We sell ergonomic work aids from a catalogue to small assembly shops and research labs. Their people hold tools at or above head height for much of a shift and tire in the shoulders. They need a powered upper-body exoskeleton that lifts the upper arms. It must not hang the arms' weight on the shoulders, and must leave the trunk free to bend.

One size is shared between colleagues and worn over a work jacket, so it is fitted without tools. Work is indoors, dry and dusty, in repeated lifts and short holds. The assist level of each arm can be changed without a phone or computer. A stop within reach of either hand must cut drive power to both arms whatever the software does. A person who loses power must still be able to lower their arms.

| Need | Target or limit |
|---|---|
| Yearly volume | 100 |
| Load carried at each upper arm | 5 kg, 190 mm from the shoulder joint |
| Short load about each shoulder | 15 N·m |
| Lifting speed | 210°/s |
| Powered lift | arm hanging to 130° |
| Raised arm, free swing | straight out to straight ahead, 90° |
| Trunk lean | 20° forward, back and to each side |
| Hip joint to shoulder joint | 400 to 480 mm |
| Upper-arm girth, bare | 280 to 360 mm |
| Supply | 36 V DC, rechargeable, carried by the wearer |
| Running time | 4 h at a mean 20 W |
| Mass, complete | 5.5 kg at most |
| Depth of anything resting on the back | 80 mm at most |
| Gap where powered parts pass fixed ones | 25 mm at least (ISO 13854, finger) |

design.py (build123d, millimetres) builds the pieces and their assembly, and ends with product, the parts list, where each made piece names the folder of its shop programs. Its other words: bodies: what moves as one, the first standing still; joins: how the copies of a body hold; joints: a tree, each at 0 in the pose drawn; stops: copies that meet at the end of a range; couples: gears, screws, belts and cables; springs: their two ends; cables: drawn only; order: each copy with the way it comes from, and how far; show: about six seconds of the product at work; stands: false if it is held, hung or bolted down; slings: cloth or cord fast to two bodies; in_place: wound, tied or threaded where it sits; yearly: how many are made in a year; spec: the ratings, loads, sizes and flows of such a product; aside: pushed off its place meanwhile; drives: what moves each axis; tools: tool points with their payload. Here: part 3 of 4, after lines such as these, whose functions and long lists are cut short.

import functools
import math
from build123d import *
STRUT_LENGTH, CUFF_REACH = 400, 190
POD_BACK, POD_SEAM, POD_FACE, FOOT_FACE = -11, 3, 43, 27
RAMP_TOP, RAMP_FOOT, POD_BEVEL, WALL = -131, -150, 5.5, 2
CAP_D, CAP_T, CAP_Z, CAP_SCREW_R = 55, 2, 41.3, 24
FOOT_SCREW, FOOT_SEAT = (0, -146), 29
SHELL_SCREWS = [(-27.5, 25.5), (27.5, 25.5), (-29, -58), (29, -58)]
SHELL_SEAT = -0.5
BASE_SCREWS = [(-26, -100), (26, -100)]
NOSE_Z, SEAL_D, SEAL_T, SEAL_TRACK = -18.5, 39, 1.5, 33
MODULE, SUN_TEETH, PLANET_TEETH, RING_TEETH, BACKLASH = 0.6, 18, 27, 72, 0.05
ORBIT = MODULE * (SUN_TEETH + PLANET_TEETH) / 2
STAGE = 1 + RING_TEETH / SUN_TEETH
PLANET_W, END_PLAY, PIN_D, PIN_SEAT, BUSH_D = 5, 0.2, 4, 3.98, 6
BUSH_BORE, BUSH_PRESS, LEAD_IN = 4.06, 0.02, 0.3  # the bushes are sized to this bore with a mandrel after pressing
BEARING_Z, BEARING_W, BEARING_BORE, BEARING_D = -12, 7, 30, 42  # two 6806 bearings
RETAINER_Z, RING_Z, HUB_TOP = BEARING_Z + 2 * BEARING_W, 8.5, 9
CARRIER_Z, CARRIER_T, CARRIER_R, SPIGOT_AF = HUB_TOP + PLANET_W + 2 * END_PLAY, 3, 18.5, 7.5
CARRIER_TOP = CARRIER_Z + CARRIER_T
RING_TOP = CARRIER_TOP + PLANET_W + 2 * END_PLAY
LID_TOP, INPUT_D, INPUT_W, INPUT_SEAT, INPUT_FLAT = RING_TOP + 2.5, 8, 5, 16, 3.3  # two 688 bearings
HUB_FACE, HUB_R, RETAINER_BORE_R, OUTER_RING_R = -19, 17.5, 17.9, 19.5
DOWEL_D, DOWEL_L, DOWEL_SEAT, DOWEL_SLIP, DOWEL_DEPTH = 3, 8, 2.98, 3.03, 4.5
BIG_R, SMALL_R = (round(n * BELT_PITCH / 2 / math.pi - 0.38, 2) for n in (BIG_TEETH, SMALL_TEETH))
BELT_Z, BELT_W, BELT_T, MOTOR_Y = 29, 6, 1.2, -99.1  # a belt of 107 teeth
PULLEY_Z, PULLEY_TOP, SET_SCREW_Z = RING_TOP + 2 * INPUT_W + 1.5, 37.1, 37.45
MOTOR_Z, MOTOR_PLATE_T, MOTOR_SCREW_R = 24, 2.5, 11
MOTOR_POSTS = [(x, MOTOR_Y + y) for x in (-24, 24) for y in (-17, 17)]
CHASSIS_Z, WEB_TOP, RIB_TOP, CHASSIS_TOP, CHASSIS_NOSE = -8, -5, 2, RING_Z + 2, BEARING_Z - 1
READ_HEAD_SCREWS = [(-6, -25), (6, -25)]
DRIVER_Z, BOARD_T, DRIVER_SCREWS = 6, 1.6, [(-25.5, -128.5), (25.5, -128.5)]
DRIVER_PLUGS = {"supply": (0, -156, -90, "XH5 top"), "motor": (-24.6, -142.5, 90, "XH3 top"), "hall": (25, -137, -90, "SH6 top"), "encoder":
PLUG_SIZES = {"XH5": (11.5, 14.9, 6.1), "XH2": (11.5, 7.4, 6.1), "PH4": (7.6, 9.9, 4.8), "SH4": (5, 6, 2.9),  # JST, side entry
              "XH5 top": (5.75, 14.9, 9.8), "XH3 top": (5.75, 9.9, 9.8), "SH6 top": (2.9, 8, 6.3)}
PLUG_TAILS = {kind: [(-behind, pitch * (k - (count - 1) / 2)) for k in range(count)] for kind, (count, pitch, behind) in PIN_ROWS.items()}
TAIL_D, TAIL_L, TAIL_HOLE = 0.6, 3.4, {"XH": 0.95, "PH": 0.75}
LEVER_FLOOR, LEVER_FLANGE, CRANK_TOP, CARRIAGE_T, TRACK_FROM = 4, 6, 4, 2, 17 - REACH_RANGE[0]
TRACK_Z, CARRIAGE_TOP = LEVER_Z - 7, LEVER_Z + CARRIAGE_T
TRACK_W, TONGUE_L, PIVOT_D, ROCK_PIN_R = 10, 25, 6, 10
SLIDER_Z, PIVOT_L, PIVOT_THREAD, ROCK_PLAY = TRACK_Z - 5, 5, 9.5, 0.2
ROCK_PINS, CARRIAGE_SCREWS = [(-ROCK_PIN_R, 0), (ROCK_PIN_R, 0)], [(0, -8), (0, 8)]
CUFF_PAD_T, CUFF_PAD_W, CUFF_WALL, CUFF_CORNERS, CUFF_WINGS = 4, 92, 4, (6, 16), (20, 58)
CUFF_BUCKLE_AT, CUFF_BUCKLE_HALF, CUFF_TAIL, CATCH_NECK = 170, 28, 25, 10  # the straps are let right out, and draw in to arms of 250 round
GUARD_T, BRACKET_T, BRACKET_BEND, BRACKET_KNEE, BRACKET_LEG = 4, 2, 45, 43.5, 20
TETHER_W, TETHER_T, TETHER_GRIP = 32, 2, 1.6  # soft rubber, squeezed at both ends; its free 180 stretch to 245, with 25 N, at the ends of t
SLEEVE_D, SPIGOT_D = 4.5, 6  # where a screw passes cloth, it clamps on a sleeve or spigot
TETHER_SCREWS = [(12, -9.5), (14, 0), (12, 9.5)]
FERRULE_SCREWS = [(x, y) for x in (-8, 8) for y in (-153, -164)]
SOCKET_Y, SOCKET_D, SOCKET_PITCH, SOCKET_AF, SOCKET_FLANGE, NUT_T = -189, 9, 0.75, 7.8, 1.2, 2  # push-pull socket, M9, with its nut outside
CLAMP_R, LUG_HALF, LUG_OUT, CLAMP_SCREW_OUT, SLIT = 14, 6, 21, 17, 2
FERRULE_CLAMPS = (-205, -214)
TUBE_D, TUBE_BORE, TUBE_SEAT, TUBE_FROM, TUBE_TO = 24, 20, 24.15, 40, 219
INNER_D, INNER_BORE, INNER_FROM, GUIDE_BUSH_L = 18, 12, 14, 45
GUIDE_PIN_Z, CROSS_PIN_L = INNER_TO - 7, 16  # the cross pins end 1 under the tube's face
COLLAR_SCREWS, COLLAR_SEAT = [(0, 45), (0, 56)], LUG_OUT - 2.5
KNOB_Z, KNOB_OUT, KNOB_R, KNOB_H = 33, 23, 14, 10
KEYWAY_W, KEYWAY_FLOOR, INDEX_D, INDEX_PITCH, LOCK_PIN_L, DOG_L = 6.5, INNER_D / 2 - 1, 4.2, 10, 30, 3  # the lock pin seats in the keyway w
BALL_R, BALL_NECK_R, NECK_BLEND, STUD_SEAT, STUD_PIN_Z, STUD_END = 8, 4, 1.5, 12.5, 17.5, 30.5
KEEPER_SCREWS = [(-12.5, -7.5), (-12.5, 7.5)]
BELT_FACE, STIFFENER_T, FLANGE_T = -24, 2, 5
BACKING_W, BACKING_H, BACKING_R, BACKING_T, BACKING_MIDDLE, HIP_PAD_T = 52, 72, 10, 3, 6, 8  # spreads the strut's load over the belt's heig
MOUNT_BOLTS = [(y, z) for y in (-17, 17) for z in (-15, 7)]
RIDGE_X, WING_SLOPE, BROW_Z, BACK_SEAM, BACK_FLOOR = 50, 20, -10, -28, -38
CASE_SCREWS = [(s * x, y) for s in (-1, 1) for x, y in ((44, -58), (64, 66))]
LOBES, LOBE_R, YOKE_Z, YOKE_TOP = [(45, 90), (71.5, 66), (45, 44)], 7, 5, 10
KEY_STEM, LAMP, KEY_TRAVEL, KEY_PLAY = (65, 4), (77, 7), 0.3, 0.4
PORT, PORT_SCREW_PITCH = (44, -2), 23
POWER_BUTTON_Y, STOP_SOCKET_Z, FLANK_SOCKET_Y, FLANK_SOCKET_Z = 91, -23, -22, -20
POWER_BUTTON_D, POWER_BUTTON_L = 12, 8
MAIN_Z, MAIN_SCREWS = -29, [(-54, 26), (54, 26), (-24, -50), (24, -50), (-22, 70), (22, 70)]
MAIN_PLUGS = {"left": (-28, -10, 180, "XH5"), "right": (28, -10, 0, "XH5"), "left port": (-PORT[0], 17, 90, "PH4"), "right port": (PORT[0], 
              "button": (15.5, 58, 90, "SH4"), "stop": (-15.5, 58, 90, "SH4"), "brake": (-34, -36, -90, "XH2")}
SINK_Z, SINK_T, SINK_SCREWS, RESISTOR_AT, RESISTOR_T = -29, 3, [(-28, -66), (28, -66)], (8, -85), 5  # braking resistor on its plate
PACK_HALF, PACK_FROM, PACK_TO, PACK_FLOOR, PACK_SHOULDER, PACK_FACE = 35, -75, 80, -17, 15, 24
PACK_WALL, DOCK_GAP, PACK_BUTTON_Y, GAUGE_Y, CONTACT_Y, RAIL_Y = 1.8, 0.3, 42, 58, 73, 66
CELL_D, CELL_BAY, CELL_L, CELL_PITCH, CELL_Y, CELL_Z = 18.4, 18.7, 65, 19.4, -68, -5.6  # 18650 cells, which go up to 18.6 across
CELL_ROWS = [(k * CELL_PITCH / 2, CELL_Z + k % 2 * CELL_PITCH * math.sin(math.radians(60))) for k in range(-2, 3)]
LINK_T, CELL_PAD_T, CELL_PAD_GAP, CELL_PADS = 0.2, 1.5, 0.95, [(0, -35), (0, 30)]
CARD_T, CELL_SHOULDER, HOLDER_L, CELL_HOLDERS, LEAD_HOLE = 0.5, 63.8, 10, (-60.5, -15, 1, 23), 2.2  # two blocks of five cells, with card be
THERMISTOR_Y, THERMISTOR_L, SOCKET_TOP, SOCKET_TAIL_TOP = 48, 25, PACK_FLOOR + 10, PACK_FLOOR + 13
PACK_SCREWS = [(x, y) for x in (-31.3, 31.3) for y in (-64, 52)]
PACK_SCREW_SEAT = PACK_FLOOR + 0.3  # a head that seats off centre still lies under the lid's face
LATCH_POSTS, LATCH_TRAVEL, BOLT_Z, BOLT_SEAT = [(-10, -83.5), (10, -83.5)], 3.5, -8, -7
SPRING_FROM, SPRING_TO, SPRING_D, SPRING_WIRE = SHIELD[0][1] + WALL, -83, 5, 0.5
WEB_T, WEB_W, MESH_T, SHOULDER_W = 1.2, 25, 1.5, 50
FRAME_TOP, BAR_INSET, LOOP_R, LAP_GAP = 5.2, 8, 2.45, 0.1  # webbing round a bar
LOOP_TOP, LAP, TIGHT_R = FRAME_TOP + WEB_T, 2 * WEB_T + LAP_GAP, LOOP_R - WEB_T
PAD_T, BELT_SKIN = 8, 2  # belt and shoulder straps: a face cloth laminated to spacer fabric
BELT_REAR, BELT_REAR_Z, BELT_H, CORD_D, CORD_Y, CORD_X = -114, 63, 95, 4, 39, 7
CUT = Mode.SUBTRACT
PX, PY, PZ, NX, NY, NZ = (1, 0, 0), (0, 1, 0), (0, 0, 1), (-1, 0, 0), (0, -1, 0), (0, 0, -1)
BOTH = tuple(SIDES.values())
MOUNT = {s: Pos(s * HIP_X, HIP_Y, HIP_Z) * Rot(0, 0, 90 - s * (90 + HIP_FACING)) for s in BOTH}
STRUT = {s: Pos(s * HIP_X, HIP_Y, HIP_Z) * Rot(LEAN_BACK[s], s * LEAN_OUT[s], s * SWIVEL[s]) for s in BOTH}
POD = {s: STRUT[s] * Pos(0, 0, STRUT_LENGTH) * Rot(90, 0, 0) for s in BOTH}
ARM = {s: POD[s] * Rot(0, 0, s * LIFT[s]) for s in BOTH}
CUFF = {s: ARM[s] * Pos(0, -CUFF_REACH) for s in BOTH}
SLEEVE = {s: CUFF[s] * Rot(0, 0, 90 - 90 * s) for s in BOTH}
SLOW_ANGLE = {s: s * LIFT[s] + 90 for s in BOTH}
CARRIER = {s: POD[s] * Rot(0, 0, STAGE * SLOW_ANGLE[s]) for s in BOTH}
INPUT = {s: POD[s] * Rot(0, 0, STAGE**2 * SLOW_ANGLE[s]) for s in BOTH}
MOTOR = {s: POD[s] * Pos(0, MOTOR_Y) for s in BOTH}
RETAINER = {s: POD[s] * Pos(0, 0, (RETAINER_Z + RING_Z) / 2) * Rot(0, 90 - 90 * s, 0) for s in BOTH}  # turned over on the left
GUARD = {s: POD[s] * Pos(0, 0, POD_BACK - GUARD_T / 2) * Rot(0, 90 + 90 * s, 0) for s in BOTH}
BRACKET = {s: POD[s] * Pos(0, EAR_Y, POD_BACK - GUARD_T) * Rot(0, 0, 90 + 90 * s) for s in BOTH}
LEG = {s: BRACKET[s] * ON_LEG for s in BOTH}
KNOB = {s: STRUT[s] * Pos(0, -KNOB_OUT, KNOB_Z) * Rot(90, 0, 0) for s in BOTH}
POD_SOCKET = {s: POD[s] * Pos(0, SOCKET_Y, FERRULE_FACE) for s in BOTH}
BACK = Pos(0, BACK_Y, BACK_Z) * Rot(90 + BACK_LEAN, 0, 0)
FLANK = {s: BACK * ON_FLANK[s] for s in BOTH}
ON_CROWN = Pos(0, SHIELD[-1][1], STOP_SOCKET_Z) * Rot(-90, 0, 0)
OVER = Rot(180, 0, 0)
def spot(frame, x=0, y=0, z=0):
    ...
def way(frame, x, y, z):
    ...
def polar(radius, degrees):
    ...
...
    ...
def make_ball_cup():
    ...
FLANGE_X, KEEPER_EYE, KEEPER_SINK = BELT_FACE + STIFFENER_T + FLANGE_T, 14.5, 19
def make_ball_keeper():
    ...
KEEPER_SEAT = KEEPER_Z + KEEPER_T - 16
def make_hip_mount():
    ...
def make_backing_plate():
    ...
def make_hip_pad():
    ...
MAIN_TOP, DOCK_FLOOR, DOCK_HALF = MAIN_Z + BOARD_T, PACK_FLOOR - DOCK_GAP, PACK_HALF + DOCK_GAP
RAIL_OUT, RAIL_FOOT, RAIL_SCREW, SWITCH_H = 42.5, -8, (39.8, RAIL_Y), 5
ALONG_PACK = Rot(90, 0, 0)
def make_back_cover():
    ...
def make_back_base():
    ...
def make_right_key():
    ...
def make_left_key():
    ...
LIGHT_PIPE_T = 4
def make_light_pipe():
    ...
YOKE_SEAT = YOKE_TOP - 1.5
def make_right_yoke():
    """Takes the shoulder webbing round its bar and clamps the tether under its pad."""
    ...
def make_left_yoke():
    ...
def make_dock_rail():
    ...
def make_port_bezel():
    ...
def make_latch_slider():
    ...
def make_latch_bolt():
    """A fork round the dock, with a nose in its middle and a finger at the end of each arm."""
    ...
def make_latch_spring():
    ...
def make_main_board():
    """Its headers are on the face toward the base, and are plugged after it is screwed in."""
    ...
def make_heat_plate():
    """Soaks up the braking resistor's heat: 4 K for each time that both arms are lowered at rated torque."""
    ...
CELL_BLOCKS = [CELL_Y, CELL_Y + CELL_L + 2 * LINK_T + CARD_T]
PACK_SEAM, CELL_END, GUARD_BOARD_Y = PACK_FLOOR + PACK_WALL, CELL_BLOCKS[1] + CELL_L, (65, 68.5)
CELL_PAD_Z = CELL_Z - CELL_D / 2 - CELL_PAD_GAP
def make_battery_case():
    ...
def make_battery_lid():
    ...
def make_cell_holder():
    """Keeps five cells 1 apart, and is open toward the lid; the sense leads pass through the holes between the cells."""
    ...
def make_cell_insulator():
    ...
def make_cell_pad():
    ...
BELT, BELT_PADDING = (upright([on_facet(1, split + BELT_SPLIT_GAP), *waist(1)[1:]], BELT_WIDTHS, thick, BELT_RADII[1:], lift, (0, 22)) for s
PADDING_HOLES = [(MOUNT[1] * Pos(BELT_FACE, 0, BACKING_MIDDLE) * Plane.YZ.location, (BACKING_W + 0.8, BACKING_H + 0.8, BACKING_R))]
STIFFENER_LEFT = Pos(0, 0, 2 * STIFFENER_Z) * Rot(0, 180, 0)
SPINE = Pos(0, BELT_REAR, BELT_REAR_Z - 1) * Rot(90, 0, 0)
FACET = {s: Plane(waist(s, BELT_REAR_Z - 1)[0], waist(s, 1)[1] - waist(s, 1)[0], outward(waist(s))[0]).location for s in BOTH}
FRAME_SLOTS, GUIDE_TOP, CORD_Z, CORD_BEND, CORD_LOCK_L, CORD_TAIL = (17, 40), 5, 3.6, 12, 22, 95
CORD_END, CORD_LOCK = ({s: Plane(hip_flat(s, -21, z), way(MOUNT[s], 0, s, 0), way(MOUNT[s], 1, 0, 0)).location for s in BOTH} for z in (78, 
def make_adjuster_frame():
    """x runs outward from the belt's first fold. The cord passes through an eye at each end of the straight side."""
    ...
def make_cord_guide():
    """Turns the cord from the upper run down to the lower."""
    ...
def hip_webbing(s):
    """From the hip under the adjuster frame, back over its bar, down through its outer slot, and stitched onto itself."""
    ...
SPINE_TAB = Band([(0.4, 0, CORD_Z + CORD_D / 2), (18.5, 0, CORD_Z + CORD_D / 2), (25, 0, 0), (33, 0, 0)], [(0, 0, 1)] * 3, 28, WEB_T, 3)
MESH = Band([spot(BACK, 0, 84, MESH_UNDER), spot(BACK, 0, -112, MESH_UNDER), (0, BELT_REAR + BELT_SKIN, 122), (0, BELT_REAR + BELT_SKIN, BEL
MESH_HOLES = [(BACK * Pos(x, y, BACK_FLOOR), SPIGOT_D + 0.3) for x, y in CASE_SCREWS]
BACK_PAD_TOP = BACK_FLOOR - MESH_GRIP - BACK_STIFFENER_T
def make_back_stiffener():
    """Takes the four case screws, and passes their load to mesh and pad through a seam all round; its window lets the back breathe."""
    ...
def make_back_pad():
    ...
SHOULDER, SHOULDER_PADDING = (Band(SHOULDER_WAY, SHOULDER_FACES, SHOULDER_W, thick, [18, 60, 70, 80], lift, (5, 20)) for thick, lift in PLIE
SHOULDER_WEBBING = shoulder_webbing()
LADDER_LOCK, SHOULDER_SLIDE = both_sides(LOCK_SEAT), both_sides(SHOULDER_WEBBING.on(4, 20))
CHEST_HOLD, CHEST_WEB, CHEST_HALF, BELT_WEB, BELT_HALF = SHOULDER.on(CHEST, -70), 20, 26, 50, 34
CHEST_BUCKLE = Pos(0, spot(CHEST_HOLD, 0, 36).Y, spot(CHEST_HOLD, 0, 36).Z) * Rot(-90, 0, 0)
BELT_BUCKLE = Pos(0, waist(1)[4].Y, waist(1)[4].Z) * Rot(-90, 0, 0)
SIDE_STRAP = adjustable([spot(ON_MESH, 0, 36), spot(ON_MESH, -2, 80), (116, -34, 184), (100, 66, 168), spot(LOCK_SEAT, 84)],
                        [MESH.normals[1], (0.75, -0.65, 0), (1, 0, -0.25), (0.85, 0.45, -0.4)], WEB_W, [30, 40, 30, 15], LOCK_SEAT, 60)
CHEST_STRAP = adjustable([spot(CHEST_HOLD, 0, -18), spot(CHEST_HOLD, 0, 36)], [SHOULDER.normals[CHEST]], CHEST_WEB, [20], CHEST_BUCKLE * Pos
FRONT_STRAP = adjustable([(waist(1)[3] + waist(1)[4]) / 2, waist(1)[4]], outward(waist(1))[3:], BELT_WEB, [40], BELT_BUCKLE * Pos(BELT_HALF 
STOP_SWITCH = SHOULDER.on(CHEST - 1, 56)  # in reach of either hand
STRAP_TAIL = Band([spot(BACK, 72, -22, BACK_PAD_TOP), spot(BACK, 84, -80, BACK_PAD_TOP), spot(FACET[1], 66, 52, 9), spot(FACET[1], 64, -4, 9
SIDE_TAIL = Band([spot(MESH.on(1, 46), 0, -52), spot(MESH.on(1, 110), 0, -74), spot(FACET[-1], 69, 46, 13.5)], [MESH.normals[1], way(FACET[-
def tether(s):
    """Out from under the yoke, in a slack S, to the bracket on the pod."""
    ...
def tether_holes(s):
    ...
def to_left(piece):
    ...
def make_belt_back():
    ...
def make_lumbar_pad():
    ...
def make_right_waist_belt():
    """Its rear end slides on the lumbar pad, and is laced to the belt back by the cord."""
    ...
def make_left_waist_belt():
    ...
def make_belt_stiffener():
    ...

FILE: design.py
def make_spine_tab():
    return sewn(SPINE_TAB)


def make_front_strap():
    return sewn(FRONT_STRAP)


def make_mesh_panel():
    return sewn(MESH, MESH_HOLES)


def make_side_tail():
    return sewn(SIDE_TAIL)


def make_left_tether():
    return sewn(tether(-1), tether_holes(-1))


def make_right_tether():
    return sewn(tether(1), tether_holes(1))


def make_cuff_pad():
    return sewn(CUFF_PAD, CUFF_PAD_HOLES)


def make_inner_cuff_strap():
    return sewn(INNER_CUFF_STRAP)


def make_outer_cuff_strap():
    return sewn(OUTER_CUFF_STRAP)


def make_right_hip_webbing():
    return sewn(hip_webbing(1))


def make_left_hip_webbing():
    return to_left(make_right_hip_webbing())


def make_right_belt_padding():
    return sewn(BELT_PADDING, PADDING_HOLES)


def make_left_belt_padding():
    return to_left(make_right_belt_padding())


def make_right_shoulder_strap():
    return sewn(SHOULDER)


def make_left_shoulder_strap():
    return to_left(make_right_shoulder_strap())


def make_right_shoulder_pad():
    return sewn(SHOULDER_PADDING)


def make_left_shoulder_pad():
    return to_left(make_right_shoulder_pad())


def make_right_shoulder_webbing():
    return sewn(SHOULDER_WEBBING)


def make_left_shoulder_webbing():
    return to_left(make_right_shoulder_webbing())


def make_right_side_strap():
    return sewn(SIDE_STRAP)


def make_left_side_strap():
    return to_left(make_right_side_strap())


def make_right_chest_strap():
    return sewn(CHEST_STRAP)


def make_left_chest_strap():
    return to_left(make_right_chest_strap())


def make_right_strap_tail():
    return sewn(STRAP_TAIL)


def make_left_strap_tail():
    return to_left(make_right_strap_tail())


# ================================================================ Bought parts
KEY_AF = {2: 1.3, 2.5: 1.5, 3: 2, 4: 2.5, 5: 3, 6: 3}


def hexagon(across, z0, z1, mode=Mode.ADD):
    with BuildSketch() as plan:
        RegularPolygon(across / 2, 6, major_radius=False)
    prism(plan.sketch, z0, z1, mode)


def shank(d, length):
    return [(0, -length), (0.38 * d, -length), (d / 2, 0.12 * d - length)]


@functools.cache
def button_screw(d, length):
    """ISO 7380"""
    r, h = 0.95 * d, 0.55 * d
    with BuildPart() as screw:
        turned([*shank(d, length), (d / 2, 0), (r, 0), (r, 0.15 * h), (0.9 * r, 0.42 * h), (0.7 * r, 0.76 * h), (0.45 * r, h), (0, h)])
        hexagon(KEY_AF[d], 0.35 * h, h, CUT)
    return screw.part


@functools.cache
def cap_screw(d, length):
    """ISO 4762"""
    r = 0.75 * d + 0.5
    with BuildPart() as screw:
        turned([*shank(d, length), (d / 2, 0), (r, 0), (r, 0.9 * d), (0.9 * r, d), (0, d)])
        hexagon(KEY_AF[d] + 0.5, 0.45 * d, d, CUT)
    return screw.part


@functools.cache
def sunk_screw(d, length):
    """ISO 10642"""
    with BuildPart() as screw:
        turned([*shank(d, length), (d / 2, -0.62 * d), (1.12 * d, 0), (0, 0)])
        hexagon(KEY_AF[d], -0.44 * d, 0, CUT)
    return screw.part


@functools.cache
def pan_screw(d, length, tapping=True):
    """ISO 7049, or ISO 7045"""
    r, h = (0.95 if tapping else 1) * d, (0.83 if tapping else 0.78) * d
    tip = [(0, -length), (0.1 * d, -length), (d / 2, 0.8 * d - length)] if tapping else shank(d, length)
    with BuildPart() as screw:
        turned([*tip, (d / 2, 0), (r, 0), (r, 0.55 * h), (0.64 * r, h), (0, h)])
        for turn in (0, 90):
            block(-0.45 * d, 0.45 * d, -0.1 * d, 0.1 * d, 0.45 * h, h, mode=CUT, on=Rot(0, 0, turn))
    return screw.part


def set_screw(d, length, dog=0):
    """ISO 4026, or ISO 4028 with its dog point"""
    tip = [(0, -length), (d / 3 - 0.3, -length), (d / 3, 0.3 - length), (d / 3, dog - length), (d / 2 - 0.3, dog - length), (d / 2, dog + 0.3 - length)] if dog else shank(d, length)
    with BuildPart() as screw:
        turned([*tip, (d / 2, 0), (0, 0)])
        hexagon(d / 2, -d / 2, 0, CUT)
    return screw.part


def make_lock_nut():
    """ISO 10511 M3"""
    with BuildPart() as nut:
        hexagon(5.5, 0, 2.4)
        turned([(0, 2.4), (2.6, 2.4), (2.6, 3.4), (2.2, 4), (0, 4)])
        hole(3, 0, 4)
    return nut.part


def make_thumb_screw():
    """M3 x 12; its flat head bridges the lever's track."""
    with BuildPart() as screw:
        turned([*shank(3, 12), (1.5, 0), (6, 0), (6, 2.2), (5.7, 2.5), (0, 2.5)])
    return screw.part


def make_shoulder_screw():
    with BuildPart() as screw:
        turned([*shank(5, PIVOT_L + PIVOT_THREAD), (2.5, -PIVOT_L), (PIVOT_D / 2 - 0.02, -PIVOT_L), (PIVOT_D / 2 - 0.02, 0), (5, 0), (5, 4.2), (4.7, 4.5), (0, 4.5)])
        hexagon(3, 2, 4.5, CUT)
    return screw.part


@functools.cache
def dowel(d, length):
    with BuildPart() as pin:
        turned(ring_profile(0, d / 2, 0, length, d / 10))
    return pin.part


@functools.cache
def sleeve(bore, d, length):
    with BuildPart() as ring:
        boss(d, 0, length)
        if bore:
            hole(bore, 0, length)
    return ring.part


def make_bush():
    with BuildPart() as bush:
        turned(ring_profile(BUSH_BORE / 2, (BUSH_D + BUSH_PRESS) / 2, 0, PLANET_W))
    return bush.part


def insert(d, length):
    with BuildPart() as part:
        boss(d + 1, -length, 0)
        hole(d, -length, 0)
    return part.part


def make_carbon_tube():
    with BuildPart() as tube:
        turned(ring_profile(0, TUBE_D / 2, TUBE_FROM, TUBE_TO))
        hole(TUBE_BORE + 0.1, TUBE_FROM, TUBE_TO)  # telescoping grade: a rod of 20 slides in it
        block(-5, 5, -TUBE_D, 0, STRUT_LENGTH + SOCKET_Y - 5, TUBE_TO, mode=CUT)  # room for the socket's body
        hole(3.2, 0, TUBE_D, COLLAR_SCREWS, Plane.XZ.location)
    return tube.part


def standoff(d, across, length, stud):
    with BuildPart() as post:
        hexagon(across, 0, length)
        boss(d, -stud, 0)
        hole(d, length - 9, length)
    return post.part


def slab(length, width, height, r=0):
    with BuildPart() as part:
        block(-length / 2, length / 2, -width / 2, width / 2, 0, height, r)
    return part.part


def make_motor_stator():
    """Flat outer-rotor motor of 45: three M3 on 22, shaft of 4."""
    with BuildPart() as stator:
        boss(32, MOTOR_Z - 5, MOTOR_Z)
        boss(45, MOTOR_Z - 6.6, MOTOR_Z - 5)
        block(-14, 14, 15, 27, MOTOR_Z - 6.6, MOTOR_Z - 5, 2)
        boss(36, MOTOR_Z - 23.5, MOTOR_Z - 6.6)
        hole(4.06, -5, MOTOR_Z)
        hole(3, MOTOR_Z - 4.5, MOTOR_Z, MOTOR_SCREWS)
    return stator.part

def make_motor_rotor():
    end = MOTOR_Z - 26.7
    with BuildPart() as rotor:
        turned([(0, end), (20, end), (21.4, end + 1.4), (21.4, MOTOR_Z - 8), (18.4, MOTOR_Z - 8), (18.4, end + 2.5), (4, end + 2.5), (4, end + 3.15), (2, end + 3.15), (2, SMALL_TOP - 0.2), (0, SMALL_TOP - 0.2)])
        block(1.5, 3, -2, 2, BELT_Z, SMALL_TOP, mode=CUT)
    return rotor.part


def make_toothed_belt():
    with BuildPart() as belt:
        prism(wrapped(BIG_R + BELT_T, SMALL_R + BELT_T, MOTOR_Y), BELT_Z, BELT_Z + BELT_W)
        prism(wrapped(BIG_R, SMALL_R, MOTOR_Y), BELT_Z, BELT_Z + BELT_W, CUT)
    return belt.part


def make_encoder_ring():
    with BuildPart() as ring:
        boss(SEAL_TRACK, HUB_FACE, BEARING_Z)
        boss(37, CHASSIS_NOSE - 2.4, CHASSIS_NOSE - 0.4)
        hole(BEARING_BORE + 0.05, HUB_FACE, BEARING_Z)
    return ring.part


READ_HEAD_Z = CHASSIS_NOSE - 2.5


def make_read_head():
    with BuildPart() as head:
        block(-9.5, 9.5, -29, -19, READ_HEAD_Z, CHASSIS_NOSE, 2)
        sunk_hole(2, 3, READ_HEAD_SCREWS, Pos(0, 0, READ_HEAD_Z) * Rot(0, 180, 0))
    return head.part


def make_stop_socket():
    with BuildPart() as socket:
        boss(9, 0, SOCKET_FLANGE)
        boss(7, -9, 0)
        hole(5, -6, SOCKET_FLANGE)
    return socket.part


def make_lead_socket():
    """Its flange lies behind the wall, and two flats keep it from turning."""
    with BuildPart() as socket:
        boss(SOCKET_D, -WALL, NUT_T)
        block(-SOCKET_AF / 2, SOCKET_AF / 2, -SOCKET_D, SOCKET_D, -WALL, NUT_T, mode=Mode.INTERSECT)
        boss(SOCKET_D + 2, -WALL - SOCKET_FLANGE, -WALL)
        boss(SOCKET_AF - 0.3, -9, -WALL)
        hole(6, -6, NUT_T)
    return socket.part


def socket_nut(d):
    with BuildPart() as nut:
        hexagon(d + 2, 0, NUT_T)
        hole(d, 0, NUT_T)
    return nut.part


ELBOW_Z, ELBOW_END, BOOT_L, PLUG_L = 18, -15, 15, 20


def make_elbow_plug():
    with BuildPart() as plug:
        turned([(0, -6), (3, -6), (3, NUT_T), (4.7, NUT_T), (4.7, 11), (4.2, 11), (4.2, 12.5), (4.7, 12.5), (4.7, 22.5), (3.7, 23.5), (0, 23.5)])
        boss(7, 0, -ELBOW_END, [(0, ELBOW_Z)], on=Rot(90, 0, 0))
    return plug.part


def make_straight_plug():
    with BuildPart() as plug:
        turned([(0, -6), (2.5, -6), (2.5, 1.2), (3.8, 1.2), (3.8, 12), (3.2, 12), (3.2, 13.5), (3.7, 13.5), (3.7, PLUG_L), (0, PLUG_L)])
    return plug.part


def make_boot():
    with BuildPart() as boot:
        turned([(2, 0), (3.5, 0), (2.6, BOOT_L), (2, BOOT_L)])
    return boot.part


def make_cell():
    r = CELL_D / 2
    with BuildPart() as cell:
        turned([(0, 0), (r - 0.4, 0), (r, 0.5), (r, CELL_SHOULDER - 0.5), (r - 0.4, CELL_SHOULDER), (3.3, CELL_SHOULDER), (3.3, CELL_L), (0, CELL_L)])
    return cell.part


def make_folded_link():
    """Welded across both blocks while they stand side by side, and doubled over as they are swung into line."""
    reach = CELL_PITCH / 2 + 0.6
    with BuildPart() as link:
        with BuildSketch():
            SlotCenterToCenter(2 * reach, CARD_T + 2 * LINK_T)
            SlotCenterToCenter(2 * reach, CARD_T, mode=CUT)
        extrude(amount=3, both=True)
        block(-2 * reach, -3, -1, 1, -3, 3, mode=CUT)
    return link.part


def make_brake_resistor():
    """TO-247, about its screw hole; the legs point toward -x."""
    with BuildPart() as resistor:
        block(-15.5, 5.3, -7.9, 7.9, 0, RESISTOR_T)
        for s in BOTH:
            block(-21, -15.5, s * 4.3, s * 5.8, 2.2, 3)
        hole(3.6, 0, RESISTOR_T)
    return resistor.part


def button_body(head, body, depth, cap):
    with BuildPart() as button:
        turned([(0, -depth), (body / 2, -depth), (body / 2, 0), (head / 2, 0), (head / 2 - 0.8, 1), (cap / 2 + 0.05, 1), (cap / 2 + 0.05, -1), (0, -1)])
    return button.part


def button_cap(d):
    with BuildPart() as cap:
        turned(ring_profile(0, d / 2, -1, 1.2))
    return cap.part


def make_switch_body():
    with BuildPart() as body:
        block(-3, 3, -3, 3, 0, 3.5)
        hole(3.6, 1.5, 3.5)
    return body.part


def connector(kind):
    """A header with its keyed plug in it; the lead leaves toward +x, or upward from a top-entry one."""
    length, width, height = PLUG_SIZES[kind]
    with BuildPart() as part:
        block(-length / 2, length / 2, -width / 2, width / 2, 0, height)
        for s in BOTH:
            block(0, length / 2, s * (width / 2 - 2), s * (width / 2 - 1.2), height - 0.7, height, mode=CUT)
        if kind in PLUG_TAILS:
            boss(TAIL_D, -TAIL_L, 0, PLUG_TAILS[kind])
    return part.part


def make_dock_plug():
    """Four pointed blades, edge on to the pack's length."""
    with BuildPart() as plug:
        block(-12, 12, -3.5, 3.5, MAIN_TOP, DOCK_FLOOR - 0.1)
        blade = outline(both_halves([(0.4, MAIN_TOP), (0.4, PACK_FLOOR + 6), (0.15, PACK_FLOOR + 7)]))
        for x, _ in CONTACT_PINS:
            prism(Pos(x, 0) * blade, -1.8, 1.8, on=Plane.XZ)
            boss(1.4, MAIN_TOP - TAIL_L, MAIN_TOP, [(x, 0)])
    return plug.part


def make_battery_socket():
    """Its slots are open at both ends, and the sprung contacts in them follow a blade 0.7 to each side."""
    with BuildPart() as socket:
        block(-12, 12, -3, 3, PACK_FLOOR, SOCKET_TOP)
        slot = outline(both_halves([(1.6, PACK_FLOOR), (1.1, PACK_FLOOR + 1), (1.1, PACK_FLOOR + 8)]))
        for x, _ in CONTACT_PINS:
            prism(Pos(x, 0) * slot, -3, 3, CUT, Plane.XZ)
            block(x - 0.4, x + 0.4, -1, 1, SOCKET_TOP, SOCKET_TAIL_TOP)
    return socket.part


def make_port():
    with BuildPart() as port:
        block(-2.6, 2.6, -7.5, 7.5, -10, 1.2, 1)
        hole(2, -4, 2, [(0, -4.5), (0, 0.5)])
        hole(0.9, -4, 2, [(-1, 5), (1, 5)])
    return port.part


def buckle(web, half):
    """Side-release buckle, closed, with an adjusting bar at each end for webbing of that width."""
    with BuildPart() as part:
        block(-half, half, -web / 2 - 4, web / 2 + 4, -3, 7, 5)
        chamfer(part.faces().sort_by(Axis.Z)[-1].edges(), 2)
        for s in BOTH:
            webbing_way(web, Rot(0, 0, 90 - 90 * s) * Pos(half - BAR_INSET, 0))
        hole(0.6 * web, -3, 7, [(2, s * (0.7 * web + 3)) for s in BOTH])
        block(-half + 14, -half + 14.8, -web, web, 5.5, 7, mode=CUT)
        block(14 - half, half - 14, -web / 3, web / 3, -3, 4, 2, CUT)
    return part.part


def make_ladder_lock():
    with BuildPart() as lock:
        block(-6, BAR_INSET, -16, 16, 0, LOOP_TOP, 2.5)
        block(-17, 0, -16, 16, 0, 1.5, 2.5)
        webbing_way(WEB_W)
    return lock.part


def make_shoulder_slide():
    """Both plies of the webbing pass under its outer bars and over the middle one."""
    with BuildPart() as slide:
        block(-9, 9, -15.5, 15.5, -LAP - 1.5, 1.5, 2.5)
        for x0, x1, z0, z1 in ((-6, 6, -LAP, 1.5), (-9, -1.5, -LAP - 1.5, 0), (1.5, 9, -LAP - 1.5, 0)):
            block(x0, x1, -WEB_W / 2 - 0.7, WEB_W / 2 + 0.7, z0, z1, mode=CUT)
    return slide.part


def make_cuff_catch():
    with BuildPart() as catch:
        turned([(0, -CUFF_PAD_T), (CATCH_NECK / 2, -CUFF_PAD_T), (CATCH_NECK / 2, 0), (10, 0), (10, 1.2), (8.5, 2), (6.5, 2), (6.5, 1), (4, 1), (3.5, 3), (0, 3)])
    return catch.part


def make_cord_end():
    with BuildPart() as end:
        block(-6, 6, -4.5, 4.5, 0, 7, 2)
        hole(CORD_D, -7, 7, [(0, CORD_Z)], Plane.YZ.location)
    return end.part


@functools.cache
def make_belt_cord():
    """A tackle of 2:1 that draws the right hip toward the spine: from its clamp through the frame's eye, round the guide, and back through the lock to a tail."""
    def half(edge, end):
        return [(end, (6, 0), NX), (end, (-6, 0), NX), *[(FACET[1], (x, edge * CORD_Y), NX) for x in (28, 6)],
                *[(SPINE, (x, edge * CORD_Y), NX) for x in (26, CORD_X + CORD_BEND)], (SPINE, (CORD_X, edge * (CORD_Y - CORD_BEND)), (0, -edge, 0))]
    back = [(frame, place, -Vector(heading)) for frame, place, heading in reversed(half(-1, CORD_LOCK[1]))]
    stations = [(spot(frame, *place, CORD_Z), way(frame, *heading)) for frame, place, heading in [*half(1, CORD_END[1]), *back, (CORD_LOCK[1], (CORD_TAIL, 0), PX)]]
    with BuildPart() as cord:
        with BuildLine() as path:
            for (a, out), (b, into) in zip(stations, stations[1:]):
                if out.dot(into) > 0.999:
                    Line(a, b)
                elif abs(out.dot(into)) < 0.001:
                    TangentArc(a, b, tangent=out)
                else:
                    Spline(a, b, tangents=(out, into))
        with BuildSketch(Plane(stations[0][0], z_dir=stations[0][1])):
            Circle(CORD_D / 2)
        sweep(path=path.wire())
    return cord.part


def make_cord_lock():
    with BuildPart() as lock:
        block(-6, CORD_LOCK_L - 6, -4.5, 4.5, 0, 8, 2)
        for x in range(-2, CORD_LOCK_L - 9, 4):
            block(x, x + 1.5, -4.5, 4.5, 7, 8, mode=CUT)
        hole(CORD_D, -7, CORD_LOCK_L, [(0, CORD_Z)], Plane.YZ.location)
    return lock.part


def make_stop_case():
    with BuildPart() as case:
        block(-22, 22, -19, 19, 0, 1.5, 8)
        boss(24, 1.5, 14)
    return case.part


def make_stop_button():
    with BuildPart() as button:
        turned([(0, 14), (5, 14), (5, 18), (11, 18), (11, 21), (8, 23.5), (0, 24.5)])
    return button.part


# ================================================================ Placing
def placed(piece, frames, spots=(Location(),)):
    """Copies at each spot of one frame, or of the left and then the right frame; the spots may differ by side."""
    frames = frames if isinstance(frames, dict) else {0: frames}
    return [frame * place * piece for s, frame in frames.items() for place in (spots[s] if isinstance(spots, dict) else spots)]


def at(z, points=((0, 0),), turn=Location()):
    return [Pos(x, y, z) * turn for x, y in points]


def planets(z, carrier_angle):
    return [Pos(*polar(ORBIT, a), z) * Rot(0, 0, a * (1 - RING_TEETH / PLANET_TEETH)) for a in (carrier_angle + 120 * k for k in range(3))]


def cell_link(n, k):
    """Joins cells k and k + 1 of block n, at its upper and lower end by turns."""
    (xa, za), (xb, zb) = CELL_ROWS[k:k + 2]
    y = CELL_BLOCKS[n] + (0 if (n + k) % 2 else CELL_L + LINK_T)
    return Pos((xa + xb) / 2, y, (za + zb) / 2) * ALONG_PACK * Rot(0, 0, math.degrees(math.atan2(zb - za, xb - xa)))


ALONG_X = Rot(0, 90, 0)
PLANETS = {s: planets(HUB_TOP + END_PLAY, SLOW_ANGLE[s]) + planets(CARRIER_TOP + END_PLAY, STAGE * SLOW_ANGLE[s]) for s in BOTH}
OUTPUT_BEARINGS = at(BEARING_Z) + at(BEARING_Z + BEARING_W)
INPUT_BEARINGS = at(RING_TOP + INPUT_W) + at(RING_TOP)
CELLS = [Pos(x, y + k % 2 * CELL_L, z) * Rot(90 if k % 2 else -90, 0, 0) for y in CELL_BLOCKS for k, (x, z) in enumerate(CELL_ROWS)]
CELL_LINKS = [cell_link(n, k) for n in (0, 1) for k in range(4)]
CELL_TABS = [Pos(CELL_ROWS[0][0], y, CELL_Z) * ALONG_PACK * Rot(0, 0, toward) * Pos(5, 0) for y, toward in ((CELL_Y, 125), (CELL_END + LINK_T, 180))]
FOLDED_LINK = Pos(CELL_ROWS[4][0], (CELL_Y + CELL_END) / 2, CELL_Z)
CELL_CARDS = [Pos(0, y, 0) * ALONG_PACK for y in (CELL_Y - LINK_T, CELL_BLOCKS[1] - LINK_T, CELL_END + LINK_T + CARD_T)]
THERMISTOR = Pos(CELL_ROWS[4][0], THERMISTOR_Y, CELL_Z) * Rot(0, 135, 0) * Pos(0, 0, CELL_D / 2) * Rot(0, 0, 90)
PORTS = {s: BACK * Pos(s * PORT[0], PORT[1]) for s in BOTH}
SOCKETS = {s: [POD_SOCKET[s], FLANK[s]] for s in BOTH}
WORLD = {s: Location() for s in BOTH}
BOOT = Pos(0, ELBOW_END, ELBOW_Z) * Rot(90, 0, 0)
CROWN = BACK * ON_CROWN
RESISTOR = BACK * Pos(*RESISTOR_AT, SINK_Z + SINK_T)

if __name__ == "__main__":
    assembly = Compound(children=[
        make_belt_back(),  # Belt back-1
        make_left_waist_belt(),  # Left waist belt-1
        make_right_waist_belt(),  # Right waist belt-1
        *placed(make_belt_stiffener(), Location(), [STIFFENER_LEFT, Location()]),  # Belt stiffener
        make_left_hip_webbing(),  # Left hip webbing-1
        make_right_hip_webbing(),  # Right hip webbing-1
        *placed(make_adjuster_frame(), FACET),  # Adjuster frame
        *placed(make_cord_guide(), SPINE, [Rot(0, 0, 180), Location()]),  # Cord guide
        *placed(make_spine_tab(), SPINE, [Rot(0, 0, 180), Location()]),  # Spine webbing
        *placed(make_cord_end(), CORD_END),  # Cord end
        *placed(make_cord_lock(), CORD_LOCK),  # Cord lock
        to_left(make_belt_cord()),  # Left belt cord-1
        make_belt_cord(),  # Right belt cord-1
        *placed(make_front_strap(), Location(), [Pos(0, 0, 2 * BELT_BUCKLE.position.Z) * Rot(0, 180, 0), Location()]),  # Front strap
        BELT_BUCKLE * buckle(BELT_WEB, BELT_HALF),  # Belt buckle-1
        make_mesh_panel(),  # Mesh panel-1
        BACK * make_back_stiffener(),  # Back stiffener-1
        BACK * make_back_pad(),  # Back pad-1
        make_lumbar_pad(),  # Lumbar pad-1
        make_left_belt_padding(),  # Left belt padding-1
        make_right_belt_padding(),  # Right belt padding-1
        make_left_shoulder_strap(),  # Left shoulder strap-1
        make_right_shoulder_strap(),  # Right shoulder strap-1
        make_left_shoulder_pad(),  # Left shoulder pad-1
        make_right_shoulder_pad(),  # Right shoulder pad-1
        make_left_shoulder_webbing(),  # Left shoulder webbing-1
        make_right_shoulder_webbing(),  # Right shoulder webbing-1
        *placed(make_shoulder_slide(), SHOULDER_SLIDE),  # Shoulder slide
        make_left_side_strap(),  # Left side strap-1
        make_right_side_strap(),  # Right side strap-1
        *placed(make_ladder_lock(), LADDER_LOCK),  # Ladder lock
        make_left_chest_strap(),  # Left chest strap-1
        make_right_chest_strap(),  # Right chest strap-1
        CHEST_BUCKLE * buckle(CHEST_WEB, CHEST_HALF),  # Chest buckle-1
        make_left_strap_tail(),  # Left strap tail-1
        make_right_strap_tail(),  # Right strap tail-1
        make_side_tail(),  # Side strap tail-1
        *placed(make_hip_mount(), MOUNT),  # Hip mount
        *placed(make_backing_plate(), MOUNT, [Plane.YZ.offset(BELT_FACE - BELT_SKIN - BACKING_T).location]),  # Backing plate
        *placed(make_hip_pad(), MOUNT, [Pos(BELT_FACE - BELT_SKIN - BACKING_T - HIP_PAD_T, 0, BACKING_MIDDLE) * Plane.YZ.location]),  # Hip pad
        *placed(button_screw(3, 12), MOUNT, [Pos(FLANGE_X, y, z) * ALONG_X for y, z in MOUNT_BOLTS]),  # Mount screw
        *placed(make_ball_cup(), MOUNT),  # Ball cup
        *placed(make_ball_keeper(), MOUNT),  # Ball keeper
        *placed(button_screw(3, 16), MOUNT, at(KEEPER_SEAT, KEEPER_SCREWS, OVER)),  # Keeper screw
        *placed(make_ball_stud(), STRUT),  # Ball stud
        *placed(make_stop_ring(), STRUT, at(STUD_SEAT)),  # Stop ring
        *placed(dowel(DOWEL_D, CROSS_PIN_L), STRUT, [Pos(-CROSS_PIN_L / 2, 0, STUD_PIN_Z) * ALONG_X]),  # Stud pin
        *placed(make_inner_tube(), STRUT),  # Inner tube
        *placed(make_tube_guide(), STRUT),  # Tube guide
        *placed(dowel(DOWEL_D, CROSS_PIN_L), STRUT, [Pos(-CROSS_PIN_L / 2, 0, GUIDE_PIN_Z) * ALONG_X]),  # Guide pin
        *placed(make_carbon_tube(), STRUT),  # Carbon tube
        *placed(sleeve(INNER_D + 0.15, TUBE_BORE, GUIDE_BUSH_L), STRUT, at(TUBE_FROM)),  # Guide bush
        *placed(make_lock_collar(), STRUT),  # Lock collar
        *placed(cap_screw(3, 8), STRUT, [Plane.XZ.location * place for place in at(COLLAR_SEAT, COLLAR_SCREWS)]),  # Collar screw
        *placed(make_lock_knob(), KNOB),  # Lock knob
        *placed(set_screw(6, LOCK_PIN_L, DOG_L), KNOB, at(LOCK_PIN_L - DOG_L + KEYWAY_FLOOR - KNOB_OUT)),  # Lock pin
        *placed(make_ferrule(), POD),  # Ferrule
        *placed(cap_screw(3, 10), POD, [Pos(-CLAMP_SEAT, y, CLAMP_SCREW_OUT) * ALONG_X * OVER for y in FERRULE_CLAMPS]),  # Ferrule clamp screw
        *placed(sunk_screw(4, 10), POD, at(CHASSIS_Z, FERRULE_SCREWS, OVER)),  # Ferrule screw
        *placed(make_chassis(), POD),  # Chassis
        *placed(sleeve(33.86, BEARING_D, BEARING_W), POD, OUTPUT_BEARINGS),  # Output bearing outer
        *placed(sleeve(BEARING_BORE, 33.8, BEARING_W), ARM, OUTPUT_BEARINGS),  # Output bearing inner
        *placed(make_bearing_retainer(), RETAINER),  # Bearing retainer
        *placed(make_stop_pad(), RETAINER, STOP_ENDS),  # Stop pad
        *placed(dowel(DOWEL_D, DOWEL_L), POD, {s: at(RETAINER_Z - DOWEL_DEPTH, handed([RETAINER_DOWEL], s)) for s in BOTH}),  # Retainer dowel
        *placed(make_output_hub(), ARM),  # Output hub
        *placed(dowel(DOWEL_D, DOWEL_L), ARM, at(HUB_FACE + DOWEL_DEPTH - DOWEL_L, [LEVER_DOWEL])),  # Lever dowel
        *placed(dowel(PIN_D, HUB_PIN_L), ARM, at(HUB_TOP - SEAT_DEPTH, HUB_PINS)),  # Hub pin
        *placed(make_bush(), ARM, at(HUB_TOP - PLANET_W)),  # Pilot bush
        *placed(make_ring_gear(), POD),  # Ring gear
        *placed(make_planet(), POD, PLANETS),  # Planet
        *placed(make_bush(), POD, PLANETS),  # Planet bush
        *placed(make_slow_sun(), CARRIER),  # Slow sun
        *placed(make_planet_carrier(), CARRIER),  # Planet carrier
        *placed(dowel(PIN_D, 8), CARRIER, at(CARRIER_Z, CARRIER_PINS)),  # Carrier pin
        *placed(make_input_sun(), INPUT),  # Input sun
        *placed(make_gear_cover(), POD),  # Gear cover
        *placed(sleeve(10.66, INPUT_SEAT, INPUT_W), POD, INPUT_BEARINGS),  # Input bearing outer
        *placed(sleeve(INPUT_D, 10.6, INPUT_W), INPUT, INPUT_BEARINGS),  # Input bearing inner
        *placed(button_screw(3, 30), POD, at(LID_TOP, GEAR_BOLTS)),  # Gear screw
        *placed(sleeve(INPUT_D + 0.1, 10.4, PULLEY_Z - SEAT_TOP), INPUT, at(SEAT_TOP)),  # Pulley shim
        *placed(make_big_pulley(), INPUT),  # Big pulley
        *placed(sleeve(4.3, 9, 0.8), INPUT, at(PULLEY_TOP)),  # Pulley washer
        *placed(button_screw(4, 8), INPUT, at(PULLEY_TOP + 0.8)),  # Pulley screw
        *placed(standoff(3, 5.5, MOTOR_Z - RIB_TOP, 6), POD, at(RIB_TOP, MOTOR_POSTS)),  # Motor post
        *placed(make_motor_plate(), MOTOR),  # Motor plate
        *placed(button_screw(3, 8), POD, at(MOTOR_Z + MOTOR_PLATE_T, MOTOR_POSTS)),  # Plate screw
        *placed(make_motor_stator(), MOTOR),  # Motor stator
        *placed(make_motor_rotor(), MOTOR),  # Motor rotor
        *placed(sunk_screw(3, 6), MOTOR, at(MOTOR_Z + MOTOR_PLATE_T, MOTOR_SCREWS)),  # Motor screw
        *placed(make_small_pulley(), MOTOR),  # Small pulley
        *placed(set_screw(2.5, 6), MOTOR, [Pos(7.5, 0, SET_SCREW_Z) * ALONG_X]),  # Pulley set screw
        *placed(make_toothed_belt(), POD),  # Toothed belt
        *placed(make_encoder_ring(), ARM),  # Encoder ring
        *placed(make_read_head(), POD),  # Encoder head
        *placed(sunk_screw(2, 6), POD, at(READ_HEAD_Z, READ_HEAD_SCREWS, OVER)),  # Encoder screw
        *placed(make_driver_board(), POD, at(DRIVER_Z)),  # Driver board
        *placed(button_screw(3, 8), POD, at(DRIVER_Z + BOARD_T, DRIVER_SCREWS)),  # Driver screw
        *placed(standoff(4, 7, 18, 8), POD, at(DRIVER_Z + BOARD_T, [FOOT_SCREW])),  # Foot post
        *placed(connector("XH5 top"), POD, on_board(DRIVER_PLUGS, "XH5 top", DRIVER_Z + BOARD_T)),  # Driver connector
        *placed(connector("XH3 top"), POD, on_board(DRIVER_PLUGS, "XH3 top", DRIVER_Z + BOARD_T)),  # Motor connector
        *placed(connector("SH6 top"), POD, on_board(DRIVER_PLUGS, "SH6 top", DRIVER_Z + BOARD_T)),  # Sensor connector
        *placed(make_pod_base(), POD),  # Pod base
        *placed(button_screw(3, 8), POD, at(POD_BACK, BASE_SCREWS, OVER)),  # Base screw
        *placed(make_hub_seal(), POD),  # Hub seal
        *placed(make_pod_gasket(), POD),  # Pod gasket
        *placed(make_pod_cover(), POD),  # Pod cover
        *placed(pan_screw(2.9, 13), POD, at(SHELL_SEAT, SHELL_SCREWS, OVER)),  # Shell screw
        *placed(pan_screw(4, 10, False), POD, at(FOOT_SEAT, [FOOT_SCREW])),  # Foot screw
        *placed(insert(2, 3), POD, at(CAP_Z, CAP_SCREWS)),  # Cap insert
        *placed(make_pod_cap(), POD),  # Pod cap
        *placed(sunk_screw(2, 5), POD, at(CAP_Z + CAP_T, CAP_SCREWS)),  # Cap screw
        *placed(make_blade_guard(), GUARD),  # Honeycomb guard
        *placed(make_tether_bracket(), BRACKET),  # Tether bracket
        *placed(button_screw(3, 14), BRACKET, [frame * Pos(0, 0, -BRACKET_T) * OVER for frame, _ in BRACKET_HOLES]),  # Bracket screw
        make_left_tether(),  # Left tether-1
        make_right_tether(),  # Right tether-1
        *placed(sleeve(3.2, 9, 0.8), LEG, at(TETHER_GRIP, TETHER_SCREWS)),  # Tether washer
        *placed(sleeve(3.2, SLEEVE_D, TETHER_GRIP), LEG, at(0, TETHER_SCREWS)),  # Tether sleeve
        *placed(button_screw(3, 10), LEG, at(TETHER_GRIP + 0.8, TETHER_SCREWS)),  # Tether screw
        *placed(make_lock_nut(), LEG, at(-BRACKET_T, TETHER_SCREWS, OVER)),  # Tether nut
        *placed(make_arm_lever(), ARM),  # Arm lever
        *placed(button_screw(4, 12), ARM, at(HUB_FACE - LEVER_FLANGE, LEVER_BOLTS, OVER)),  # Lever screw
        *placed(make_cuff_slider(), CUFF),  # Cuff slider
        *placed(make_carriage_plate(), CUFF),  # Carriage plate
        *placed(make_thumb_screw(), CUFF, at(CARRIAGE_TOP, CARRIAGE_SCREWS)),  # Carriage screw
        *placed(dowel(DOWEL_D, DOWEL_L), CUFF, at(TRACK_Z - DOWEL_L, ROCK_PINS)),  # Rocker pin
        *placed(make_shoulder_screw(), CUFF, at(SLIDER_Z - PIVOT_L, turn=OVER)),  # Shoulder screw
        *placed(make_cuff_shell(), SLEEVE),  # Cuff shell
        *placed(make_cuff_pad(), SLEEVE),  # Cuff pad
        *placed(make_inner_cuff_strap(), SLEEVE),  # Inner cuff strap
        *placed(make_outer_cuff_strap(), SLEEVE),  # Outer cuff strap
        *placed(buckle(WEB_W, CUFF_BUCKLE_HALF), SLEEVE, [CUFF_BUCKLE]),  # Cuff buckle
        *placed(make_cuff_catch(), SLEEVE, [CATCH]),  # Cuff catch
        *placed(sleeve(0, CATCH_NECK + 4, WEB_T + 2 * LAP_GAP), SLEEVE, [CATCH * Pos(0, 0, -CUFF_PAD_T) * OVER]),  # Catch plate
        BACK * make_back_cover(),  # Back cover-1
        BACK * make_back_base(),  # Back base-1

        *placed(sleeve(3.2, 9, 0.8), BACK, at(BACK_PAD_TOP, CASE_SCREWS, OVER)),  # Case washer
        *placed(pan_screw(2.9, 22), BACK, at(BACK_PAD_TOP - 0.8, CASE_SCREWS, OVER)),  # Case screw
        BACK * make_left_yoke(),  # Left yoke-1
        BACK * make_right_yoke(),  # Right yoke-1
        *placed(insert(3, 6), BACK, at(0, handed(LOBES, -1) + LOBES)),  # Yoke insert
        *placed(button_screw(3, 14), BACK, at(YOKE_SEAT, handed(LOBES, -1) + LOBES)),  # Yoke screw
        BACK * Pos(0, 0, MAIN_Z) * make_main_board(),  # Main board-1
        *placed(pan_screw(2.2, 6.5), BACK, at(MAIN_Z, MAIN_SCREWS, OVER)),  # Board screw
        *placed(connector("XH5"), BACK, on_board(MAIN_PLUGS, "XH5", MAIN_Z, OVER)),  # Supply connector
        *placed(connector("PH4"), BACK, on_board(MAIN_PLUGS, "PH4", MAIN_Z, OVER)),  # Port connector
        *placed(connector("SH4"), BACK, on_board(MAIN_PLUGS, "SH4", MAIN_Z, OVER)),  # Switch connector
        *placed(connector("XH2"), BACK, on_board(MAIN_PLUGS, "XH2", MAIN_Z, OVER)),  # Brake connector
        BACK * make_heat_plate(),  # Heat plate-1
        *placed(pan_screw(2.2, 9.5), BACK, at(SINK_Z, SINK_SCREWS, OVER)),  # Heat plate screw
        RESISTOR * make_brake_resistor(),  # Brake resistor-1
        RESISTOR * Pos(0, 0, RESISTOR_T) * button_screw(3, 8),  # Resistor screw-1
        BACK * Pos(0, CONTACT_Y) * make_dock_plug(),  # Dock plug-1
        *placed(make_switch_body(), BACK, at(MAIN_TOP, both_halves([KEY_STEM])[::-1])),  # Key switch
        *placed(sleeve(0, 3.5, SWITCH_H - 1.5 - KEY_TRAVEL), BACK, at(MAIN_TOP + 1.5 + KEY_TRAVEL, both_halves([KEY_STEM])[::-1])),  # Key switch plunger
        BACK * make_left_key(),  # Left key-1
        BACK * make_right_key(),  # Right key-1
        *placed(make_light_pipe(), BACK, [Pos(s * LAMP[0] - LIGHT_PIPE_T / 2, LAMP[1]) * Plane.YZ.location for s in BOTH]),  # Light pipe
        BACK * Pos(0, POWER_BUTTON_Y, BROW_Z) * button_body(14, POWER_BUTTON_D, POWER_BUTTON_L, 9),  # Power switch-1
        BACK * Pos(0, POWER_BUTTON_Y, BROW_Z - WALL - NUT_T) * socket_nut(POWER_BUTTON_D),  # Panel nut-1
        BACK * Pos(0, POWER_BUTTON_Y, BROW_Z) * button_cap(9),  # Power switch cap-1
        *placed(make_port_bezel(), PORTS),  # Port bezel
        *placed(make_port(), PORTS),  # Port socket
        *placed(pan_screw(2.2, 6.5), PORTS, at(0.2, PORT_SCREWS)),  # Port screw
        *placed(make_dock_rail(), BACK, [Pos(0, RAIL_Y) * Rot(0, 0, 90 - 90 * s) for s in BOTH]),  # Dock rail
        *placed(pan_screw(2.2, 9.5), BACK, at(RAIL_FOOT - 3, both_halves([RAIL_SCREW]), OVER)),  # Rail screw
        BACK * make_latch_slider(),  # Latch slider-1
        BACK * make_latch_bolt(),  # Latch bolt-1
        *placed(pan_screw(2.2, 9.5), BACK, at(BOLT_SEAT, LATCH_POSTS, OVER)),  # Latch screw
        BACK * Pos(0, SPRING_FROM, BOLT_Z) * Rot(-90, 0, 0) * make_latch_spring(),  # Latch spring-1
        *placed(make_lead_socket(), WORLD, {s: [POD_SOCKET[s], FLANK[s] * Rot(0, 0, 90)] for s in BOTH}),  # Lead socket
        *placed(socket_nut(SOCKET_D), WORLD, SOCKETS),  # Lead socket nut
        *placed(make_elbow_plug(), WORLD, SOCKETS),  # Elbow plug
        *placed(make_boot(), WORLD, {s: [frame * BOOT for frame in SOCKETS[s]] for s in BOTH}),  # Plug boot
        CROWN * Pos(0, 0, PLUG_L) * make_boot(),  # Plug boot-5
        CROWN * make_stop_socket(),  # Stop socket-1
        CROWN * Pos(0, 0, -WALL - NUT_T) * socket_nut(7),  # Stop socket nut-1
        CROWN * make_straight_plug(),  # Stop plug-1
        STOP_SWITCH * make_stop_case(),  # Stop switch-1
        STOP_SWITCH * make_stop_button(),  # Stop button-1
        BACK * make_battery_case(),  # Battery case-1
        BACK * make_battery_lid(),  # Battery lid-1
        *placed(insert(2, 3), BACK, at(PACK_SEAM + 2, PACK_SCREWS, OVER)),  # Battery insert
        *placed(sunk_screw(2, 8), BACK, at(PACK_SCREW_SEAT, PACK_SCREWS, OVER)),  # Battery screw
        *placed(make_cell(), BACK, CELLS),  # Cell
        *placed(sleeve(10, CELL_D - 0.8, 0.3), BACK, [cell * Pos(0, 0, CELL_SHOULDER) for cell in CELLS]),  # Terminal ring
        *placed(make_cell_holder(), BACK, [Pos(0, y + HOLDER_L, 0) * ALONG_PACK for y in CELL_HOLDERS]),  # Cell holder
        *placed(make_cell_insulator(), BACK, CELL_CARDS),  # Cell insulator
        *placed(slab(CELL_PITCH + 6, 6, LINK_T), BACK, CELL_LINKS),  # Cell link
        *placed(slab(16, 6, LINK_T), BACK, CELL_TABS),  # Cell tab
        BACK * FOLDED_LINK * make_folded_link(),  # Folded link-1
        *placed(make_cell_pad(), BACK, at(CELL_PAD_Z, CELL_PADS)),  # Cell pad
        BACK * Pos(0, GUARD_BOARD_Y[1]) * ALONG_PACK * slab(48, 28, GUARD_BOARD_Y[1] - GUARD_BOARD_Y[0]),  # Protection board-1
        BACK * THERMISTOR * slab(THERMISTOR_L, 3.6, 0.5),  # Cell thermistor-1
        BACK * Pos(0, CONTACT_Y) * make_battery_socket(),  # Battery socket-1
        BACK * Pos(0, PACK_BUTTON_Y, PACK_FACE) * button_body(21, 16, 3.5, 13),  # Battery switch-1
        BACK * Pos(0, PACK_BUTTON_Y, PACK_FACE) * button_cap(13),  # Battery switch cap-1
        BACK * Pos(0, GAUGE_Y, PACK_FACE - 3) * slab(13, 3, 3.2),  # Charge gauge-1
    ])


# ================================================================ Product
# Every machine screw and panel nut gets medium thread locker, but for the carriages' thumb screws; the lock pins have a nylon patch. Gears, balls and felt rings are greased.
def made(material, finish, **words):
    return {"material": material, "finish": finish, **words}


def bought(name, finish=None, grams=None, material=None, **words):
    return {key: value for key, value in {"bought": name, "finish": finish, "grams": grams, "material": material, **words}.items() if value is not None}


def thread(male, d, pitch, z0, z1, x=0, y=0):
    return {"male": male, "d": d, "pitch": pitch, "from": [x, y, z0], "to": [x, y, z1]}


AL_7075, AL_6061, AL_5052, ACETAL = "aluminium 7075-T6", "aluminium 6061-T6", "aluminium 5052-H32", "acetal (POM)"
GEAR_STEEL, HUB_STEEL = "case-hardening steel 16MnCr5", "alloy steel 42CrMo4"
SHELL_PAINT, DARK_PAINT, BLACK, GREY = "#87949a paint", "#3b444e paint", "#26272a plastic", "#55585c plastic"
CLOTH, WEBBING, BLACK_METAL = made("fabric", "#1b1c1f fabric"), made("fabric", "#2b2b2e fabric"), "#1e1f22 anodised aluminium"
FLAT_MOTOR = "flat brushless motor 45 mm, 70 W, wound for 0.13 Nm at 4000 rpm on 30 V, with Hall sensors and thermistor"
OUTPUT_BEARING, ENCODER = "ball bearing 6806-2RS 30 x 42 x 7", "off-axis absolute magnetic encoder, 3.3 V, ring and read head"
KEY_SWITCH, POWER_SWITCH = "tactile switch 6 x 6 x 5, 12 V 50 mA", "sealed momentary push switch M12, short body, ring-lit, 48 V 0.1 A"
PACK_SWITCH, STOP_UNIT = "flat dome push switch 16 mm with self-adhesive bezel, 48 V 0.1 A", "latching stop switch in a sew-on case, normally closed, 24 V 1 A"

PIECES = {
    **dict.fromkeys(["Belt back", "Lumbar pad", "Hip pad", "Back pad", "Cuff pad"], CLOTH),
    **{f"{hand} {name}": CLOTH for hand in ("Left", "Right") for name in ("waist belt", "belt padding", "shoulder pad")},
    **dict.fromkeys(["Spine webbing", "Front strap", "Side strap tail", "Inner cuff strap", "Outer cuff strap"], WEBBING),
    **{f"{hand} {name}": WEBBING for hand in ("Left", "Right") for name in ("hip webbing", "shoulder webbing", "side strap", "chest strap", "strap tail")},
    **dict.fromkeys(["Left tether", "Right tether"], made("rubber EPDM", "black rubber")),
    **dict.fromkeys(["Left shoulder strap", "Right shoulder strap"], made("fabric", "#a9aaa6 fabric")),
    "Mesh panel": made("fabric", "#303236 fabric"),
    **dict.fromkeys(["Belt stiffener", "Back stiffener"], made("PP", BLACK)),
    **dict.fromkeys(["Adjuster frame", "Cord guide", "Hip mount", "Honeycomb guard"], made("PA12", GREY)),
    **dict.fromkeys(["Pod cover", "Back cover", "Left key", "Right key"], made("PA12", SHELL_PAINT)),
    **dict.fromkeys(["Pod base", "Back base"], made("PA12", DARK_PAINT)),
    **dict.fromkeys(["Left yoke", "Right yoke", "Dock rail", "Port bezel", "Latch bolt", "Cuff shell", "Cell holder"], made("PA12", BLACK)),
    **dict.fromkeys(["Battery case", "Battery lid"], made("PA12", "#393a3d plastic")),
    "Latch slider": made("PA12", "#7a7b7d plastic"),
    **dict.fromkeys(["Ferrule", "Lock collar"], made(AL_6061, "#c9ccd0 anodised aluminium")),
    **dict.fromkeys(["Gear cover", "Bearing retainer", "Big pulley", "Small pulley", "Motor plate", "Carriage plate", "Heat plate"], made(AL_6061, "aluminium")),
    "Pod cap": made(AL_6061, "#85858a anodised aluminium"),
    "Lock knob": made(AL_6061, "#1a5fd0 anodised aluminium"),
    **dict.fromkeys(["Inner tube", "Cuff slider", "Stop ring"], made(AL_6061, BLACK_METAL)),
    "Chassis": made(AL_7075, "aluminium"),
    **dict.fromkeys(["Arm lever", "Backing plate"], made(AL_7075, BLACK_METAL)),
    "Tether bracket": made(AL_5052, "aluminium"),
    **dict.fromkeys(["Ring gear", "Planet", "Slow sun", "Input sun"], made(GEAR_STEEL, "steel")),
    **dict.fromkeys(["Output hub", "Ball stud"], made(HUB_STEEL, "blackened steel")),
    "Planet carrier": made(HUB_STEEL, "steel"),
    "Ball keeper": made("stainless steel 304", "stainless steel"),
    "Latch spring": made("spring steel", "steel"),
    **dict.fromkeys(["Ball cup", "Tube guide"], made(ACETAL, BLACK)),
    "Light pipe": made("acrylic", "#35e07a plastic"),
    "Stop pad": made("TPU", BLACK),
    **dict.fromkeys(["Pod gasket", "Cell pad"], made("foam", "black foam")),
    "Hub seal": made("felt", "dark grey felt"),
    "Cell insulator": made("card", "#3f6b52 paper"),
    **dict.fromkeys(["Driver board", "Main board"], made("FR4", "green plastic")),
}
PIECES = {name: {"folder": name.lower().replace(" ", "_"), **words} for name, words in PIECES.items()}
